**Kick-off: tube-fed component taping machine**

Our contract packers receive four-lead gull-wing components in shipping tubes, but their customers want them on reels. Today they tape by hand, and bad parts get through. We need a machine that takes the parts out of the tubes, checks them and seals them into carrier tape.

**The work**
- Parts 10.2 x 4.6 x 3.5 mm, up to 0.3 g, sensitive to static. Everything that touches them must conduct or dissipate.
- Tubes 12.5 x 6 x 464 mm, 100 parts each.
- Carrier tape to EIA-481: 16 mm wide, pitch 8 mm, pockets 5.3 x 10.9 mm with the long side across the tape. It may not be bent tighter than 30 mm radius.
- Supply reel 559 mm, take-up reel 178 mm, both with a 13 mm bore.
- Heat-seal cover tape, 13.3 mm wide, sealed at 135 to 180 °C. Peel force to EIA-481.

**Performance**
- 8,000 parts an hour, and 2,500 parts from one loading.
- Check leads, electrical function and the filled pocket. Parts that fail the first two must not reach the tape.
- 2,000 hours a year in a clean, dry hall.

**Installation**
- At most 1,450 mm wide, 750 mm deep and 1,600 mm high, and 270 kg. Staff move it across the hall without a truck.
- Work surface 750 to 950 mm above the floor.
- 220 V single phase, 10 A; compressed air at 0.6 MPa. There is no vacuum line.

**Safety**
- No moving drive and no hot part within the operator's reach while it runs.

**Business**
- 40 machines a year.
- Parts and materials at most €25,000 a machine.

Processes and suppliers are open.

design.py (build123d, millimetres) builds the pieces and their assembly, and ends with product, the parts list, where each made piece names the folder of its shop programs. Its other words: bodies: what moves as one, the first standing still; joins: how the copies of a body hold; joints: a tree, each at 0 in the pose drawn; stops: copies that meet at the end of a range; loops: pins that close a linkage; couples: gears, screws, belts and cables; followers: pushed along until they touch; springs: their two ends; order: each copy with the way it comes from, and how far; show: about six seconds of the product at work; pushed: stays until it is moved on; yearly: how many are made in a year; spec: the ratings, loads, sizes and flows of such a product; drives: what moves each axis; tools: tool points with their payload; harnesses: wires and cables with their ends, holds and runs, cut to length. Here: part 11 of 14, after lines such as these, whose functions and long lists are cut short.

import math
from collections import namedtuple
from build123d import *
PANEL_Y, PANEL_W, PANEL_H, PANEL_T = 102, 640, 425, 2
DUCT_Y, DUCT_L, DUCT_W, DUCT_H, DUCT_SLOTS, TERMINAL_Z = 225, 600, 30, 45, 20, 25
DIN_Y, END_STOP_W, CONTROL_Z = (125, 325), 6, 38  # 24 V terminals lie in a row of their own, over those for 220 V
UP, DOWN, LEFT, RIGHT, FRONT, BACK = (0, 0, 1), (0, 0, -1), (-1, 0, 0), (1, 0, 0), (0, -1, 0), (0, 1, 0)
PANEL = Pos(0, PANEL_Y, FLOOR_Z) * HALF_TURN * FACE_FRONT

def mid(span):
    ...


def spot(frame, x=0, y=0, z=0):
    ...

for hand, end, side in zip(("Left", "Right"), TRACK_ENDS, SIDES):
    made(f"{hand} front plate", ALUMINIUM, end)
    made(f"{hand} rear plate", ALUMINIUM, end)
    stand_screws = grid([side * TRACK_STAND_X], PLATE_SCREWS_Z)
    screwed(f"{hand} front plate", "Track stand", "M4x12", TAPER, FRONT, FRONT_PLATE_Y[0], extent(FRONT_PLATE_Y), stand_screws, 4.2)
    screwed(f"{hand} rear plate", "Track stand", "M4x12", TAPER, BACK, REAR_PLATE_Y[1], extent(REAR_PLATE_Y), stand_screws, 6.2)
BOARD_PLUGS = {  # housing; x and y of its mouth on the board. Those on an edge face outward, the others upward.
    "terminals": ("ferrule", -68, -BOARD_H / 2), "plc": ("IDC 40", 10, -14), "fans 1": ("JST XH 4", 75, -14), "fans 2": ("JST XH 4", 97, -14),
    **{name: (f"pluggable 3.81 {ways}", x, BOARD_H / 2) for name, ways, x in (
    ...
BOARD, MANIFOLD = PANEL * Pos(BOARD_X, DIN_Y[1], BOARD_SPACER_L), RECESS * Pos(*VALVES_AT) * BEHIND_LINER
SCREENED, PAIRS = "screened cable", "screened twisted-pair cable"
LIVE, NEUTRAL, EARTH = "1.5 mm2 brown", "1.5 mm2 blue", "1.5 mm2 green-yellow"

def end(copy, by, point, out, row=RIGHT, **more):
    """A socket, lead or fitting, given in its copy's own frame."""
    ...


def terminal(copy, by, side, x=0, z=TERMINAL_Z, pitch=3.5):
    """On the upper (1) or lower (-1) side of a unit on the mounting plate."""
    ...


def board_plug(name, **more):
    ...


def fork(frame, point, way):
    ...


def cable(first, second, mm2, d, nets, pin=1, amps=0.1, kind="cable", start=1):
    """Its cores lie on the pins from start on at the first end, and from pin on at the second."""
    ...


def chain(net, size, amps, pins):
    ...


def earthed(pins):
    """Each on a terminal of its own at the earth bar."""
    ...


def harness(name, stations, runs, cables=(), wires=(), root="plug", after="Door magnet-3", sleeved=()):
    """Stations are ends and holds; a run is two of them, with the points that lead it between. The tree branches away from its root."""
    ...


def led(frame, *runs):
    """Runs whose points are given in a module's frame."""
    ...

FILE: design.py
harness("PLC cable", {"plc": end("PLC-1", "IDC 40", (BOARD_PLUGS["plc"][1], 0, 83), UP, exit=list(UP)), "terminals": board_plug("plc", exit=list(DOWN))},
        led(BOARD, ["plc", (BOARD_PLUGS["plc"][1], -110, 72), "terminals"]), [{"kind": "ribbon 40-way", "from": "plc", "to": "terminals"}])

SWITCHED = {  # units with a row for 220 V and one for 24 V: copy, side, x
    "contactor": ("Contactor-1", 1, 0), "servo": ("Servo drive-1", -1, 4), "heat 1": ("Heater relay-1", -1, 0), "heat 2": ("Heater relay-2", -1, 0),
    "motors": ("Motor relays-1", -1, 0), "vibrator": ("Vibrator controller-1", -1, 0),
}
PANEL_ENDS = {
    **{name: terminal(copy, "ferrule", side, x, 20, 6) for name, (copy, side, x) in SWITCHED.items()},
    **{f"{name} control": terminal(copy, "ferrule", side, x, CONTROL_Z) for name, (copy, side, x) in SWITCHED.items()},
    "supply": terminal("Power supply-1", "ferrule", 1), "safety": terminal("Safety relay-1", "ferrule", 1, z=18), "contacts": terminal("Safety relay-1", "ferrule", 1, z=34),
    "heaters": terminal("Heater terminals-1", "ferrule", -1, pitch=5), "fuses": terminal("Fuse terminals-1", "ferrule", 1),
    "plc": terminal("PLC-1", "ferrule", 1, -60), "outputs": terminal("Output module-1", "ferrule", 1, z=20), "more outputs": terminal("Output module-1", "ferrule", 1, z=CONTROL_Z),
    "rotator": terminal("Stepper drive-1", "ferrule", 1, 4),
    "feed": terminal("Feed drive-1", "ferrule", -1, 4), "fibre": terminal("Fibre amplifier-1", "lead", -1, pitch=2.3), "terminals": board_plug("terminals"), "guards": board_plug("safety"),
    "bar": terminal("Earth bar-1", "ferrule", 1, pitch=6), "earth": end("Earth stud-3", "ring M5", (0, 0, 3), BACK, UP),
}
PANEL_SLOTS = {name: DUCT_SLOTS * min(round(-station["at"][0] / DUCT_SLOTS), DUCT_L // DUCT_SLOTS // 2 - 1) for name, station in PANEL_ENDS.items()}
DUCT_FORKS = sorted(set(PANEL_SLOTS.values()))[1:-1] + [DUCT_L // 2 - 2 * DUCT_SLOTS]
harness("Mounting plate", {**PANEL_ENDS, **{f"slot {x}": fork(PANEL, (x, DUCT_Y, TERMINAL_Z), RIGHT) for x in DUCT_FORKS}}, [
    *[[f"slot {a}", f"slot {b}"] for a, b in zip(DUCT_FORKS, DUCT_FORKS[1:])],
    *[[name, spot(PANEL, x, DUCT_Y - 18 * PANEL_ENDS[name]["out"][2], mid((TERMINAL_Z, PANEL_ENDS[name]["at"][1] - PANEL_Y))), f"slot {min(DUCT_FORKS, key=lambda slot: abs(slot - x))}"]
      for name, x in PANEL_SLOTS.items()],
], [cable("terminals", "plc", 0.25, 4, "BUS+ BUS-", 11, kind=f"600 V {PAIRS}", start=7)], [
    # 220 V and earth
    *chain("L1", LIVE, 6, "contactor.1, servo.1, heat 1.1, heat 2.1, motors.1, vibrator.1"), *chain("N1", NEUTRAL, 6, "contactor.2, servo.2, heaters.3, motors.2, vibrator.2"),
    *[[f"L-HEAT{n}", f"heat {n}.2", f"heaters.{n}", LIVE, 0.3] for n in (1, 2)],
    *earthed("supply.3, servo.3, heaters.4, motors.3, vibrator.3"), ["0V>PE", "supply.7", "earth.1", EARTH, 0],
    # 24 V, insulated for the mains that shares the duct
    *chain("+24V", "1.5 mm2 600 V red", 8, "supply.1, terminals.1"), *chain("+24V", "1.5 mm2 600 V red", 5, "fuses.1, supply.4, fuses.3"),
    *chain("0V", "1.5 mm2 600 V black", 8, "feed.2, supply.2, terminals.2"), *chain("0V", "1 mm2 600 V black", 2, "supply.5, safety.2, plc.2, rotator.2"),
    *chain("+24VD", "1 mm2 600 V red", 4, "fuses.2, contacts.1"), *chain("+24VM", "1 mm2 600 V red", 4, "feed.1, contacts.2, rotator.1"),
    *[wire for net, pins in (
        ("+24VL", "fuses.4, plc.1"), ("+24VP", "servo control.1, contacts.3, terminals.10, plc.14"), ("+24VS", "servo control.6, contacts.4, plc.15, guards.2, plc.8"),
    ) for wire in chain(net, "0.5 mm2 600 V red", 1, pins)],
    *chain("+24VP", "0.25 mm2 600 V red", 0.2, "fibre.1, plc.16, outputs.1"), *chain("0V", "0.25 mm2 600 V black", 0.1, "fibre.2, plc.17, outputs.2"),
    *chain("0V", "0.5 mm2 600 V black", 1, "contactor control.2, supply.6, servo control.2, heat 1 control.2, heat 2 control.2, motors control.3, vibrator control.2"),
    *[[net, first, second, "0.25 mm2 600 V white", 0.3] for net, first, second in (
        ("LIMIT3", "terminals.4", "safety.1"), ("LIMIT3", "safety.1", "contacts.5"), ("COIL", "contacts.6", "contactor control.1"),
        ("DOOR4", "terminals.3", "safety.3"), ("GUARD4", "guards.3", "safety.4"), ("START", "guards.1", "contactor control.3"), ("RESET", "contactor control.4", "safety.5"))],
    *[[net, first, second, "0.25 mm2 600 V white", 0.1] for net, first, second in (
        ("FIRE1", "terminals.5", "heat 1 control.1"), ("FIRE2", "terminals.6", "heat 2 control.1"),
        ("SERVO-STEP", "plc.3", "servo control.3"), ("SERVO-ON", "outputs.3", "servo control.4"), ("SERVO-READY", "servo control.5", "plc.6"),
        ("FEED-STEP", "plc.4", "feed.3"), ("FEED-WAY", "outputs.4", "feed.4"), ("FEED-ALARM", "feed.5", "plc.7"),
        ("ROTATOR-STEP", "plc.5", "rotator.3"), ("ROTATOR-WAY", "more outputs.1", "rotator.4"),
        ("PUMP-ON", "more outputs.2", "motors control.1"), ("WIND-ON", "more outputs.3", "motors control.2"), ("VIBRATE-ON", "more outputs.4", "vibrator control.1"),
        ("PART", "fibre.3", "plc.9"), ("TAPE", "fibre.4", "plc.10"), ("GOOD", "terminals.9", "plc.13"))],
])
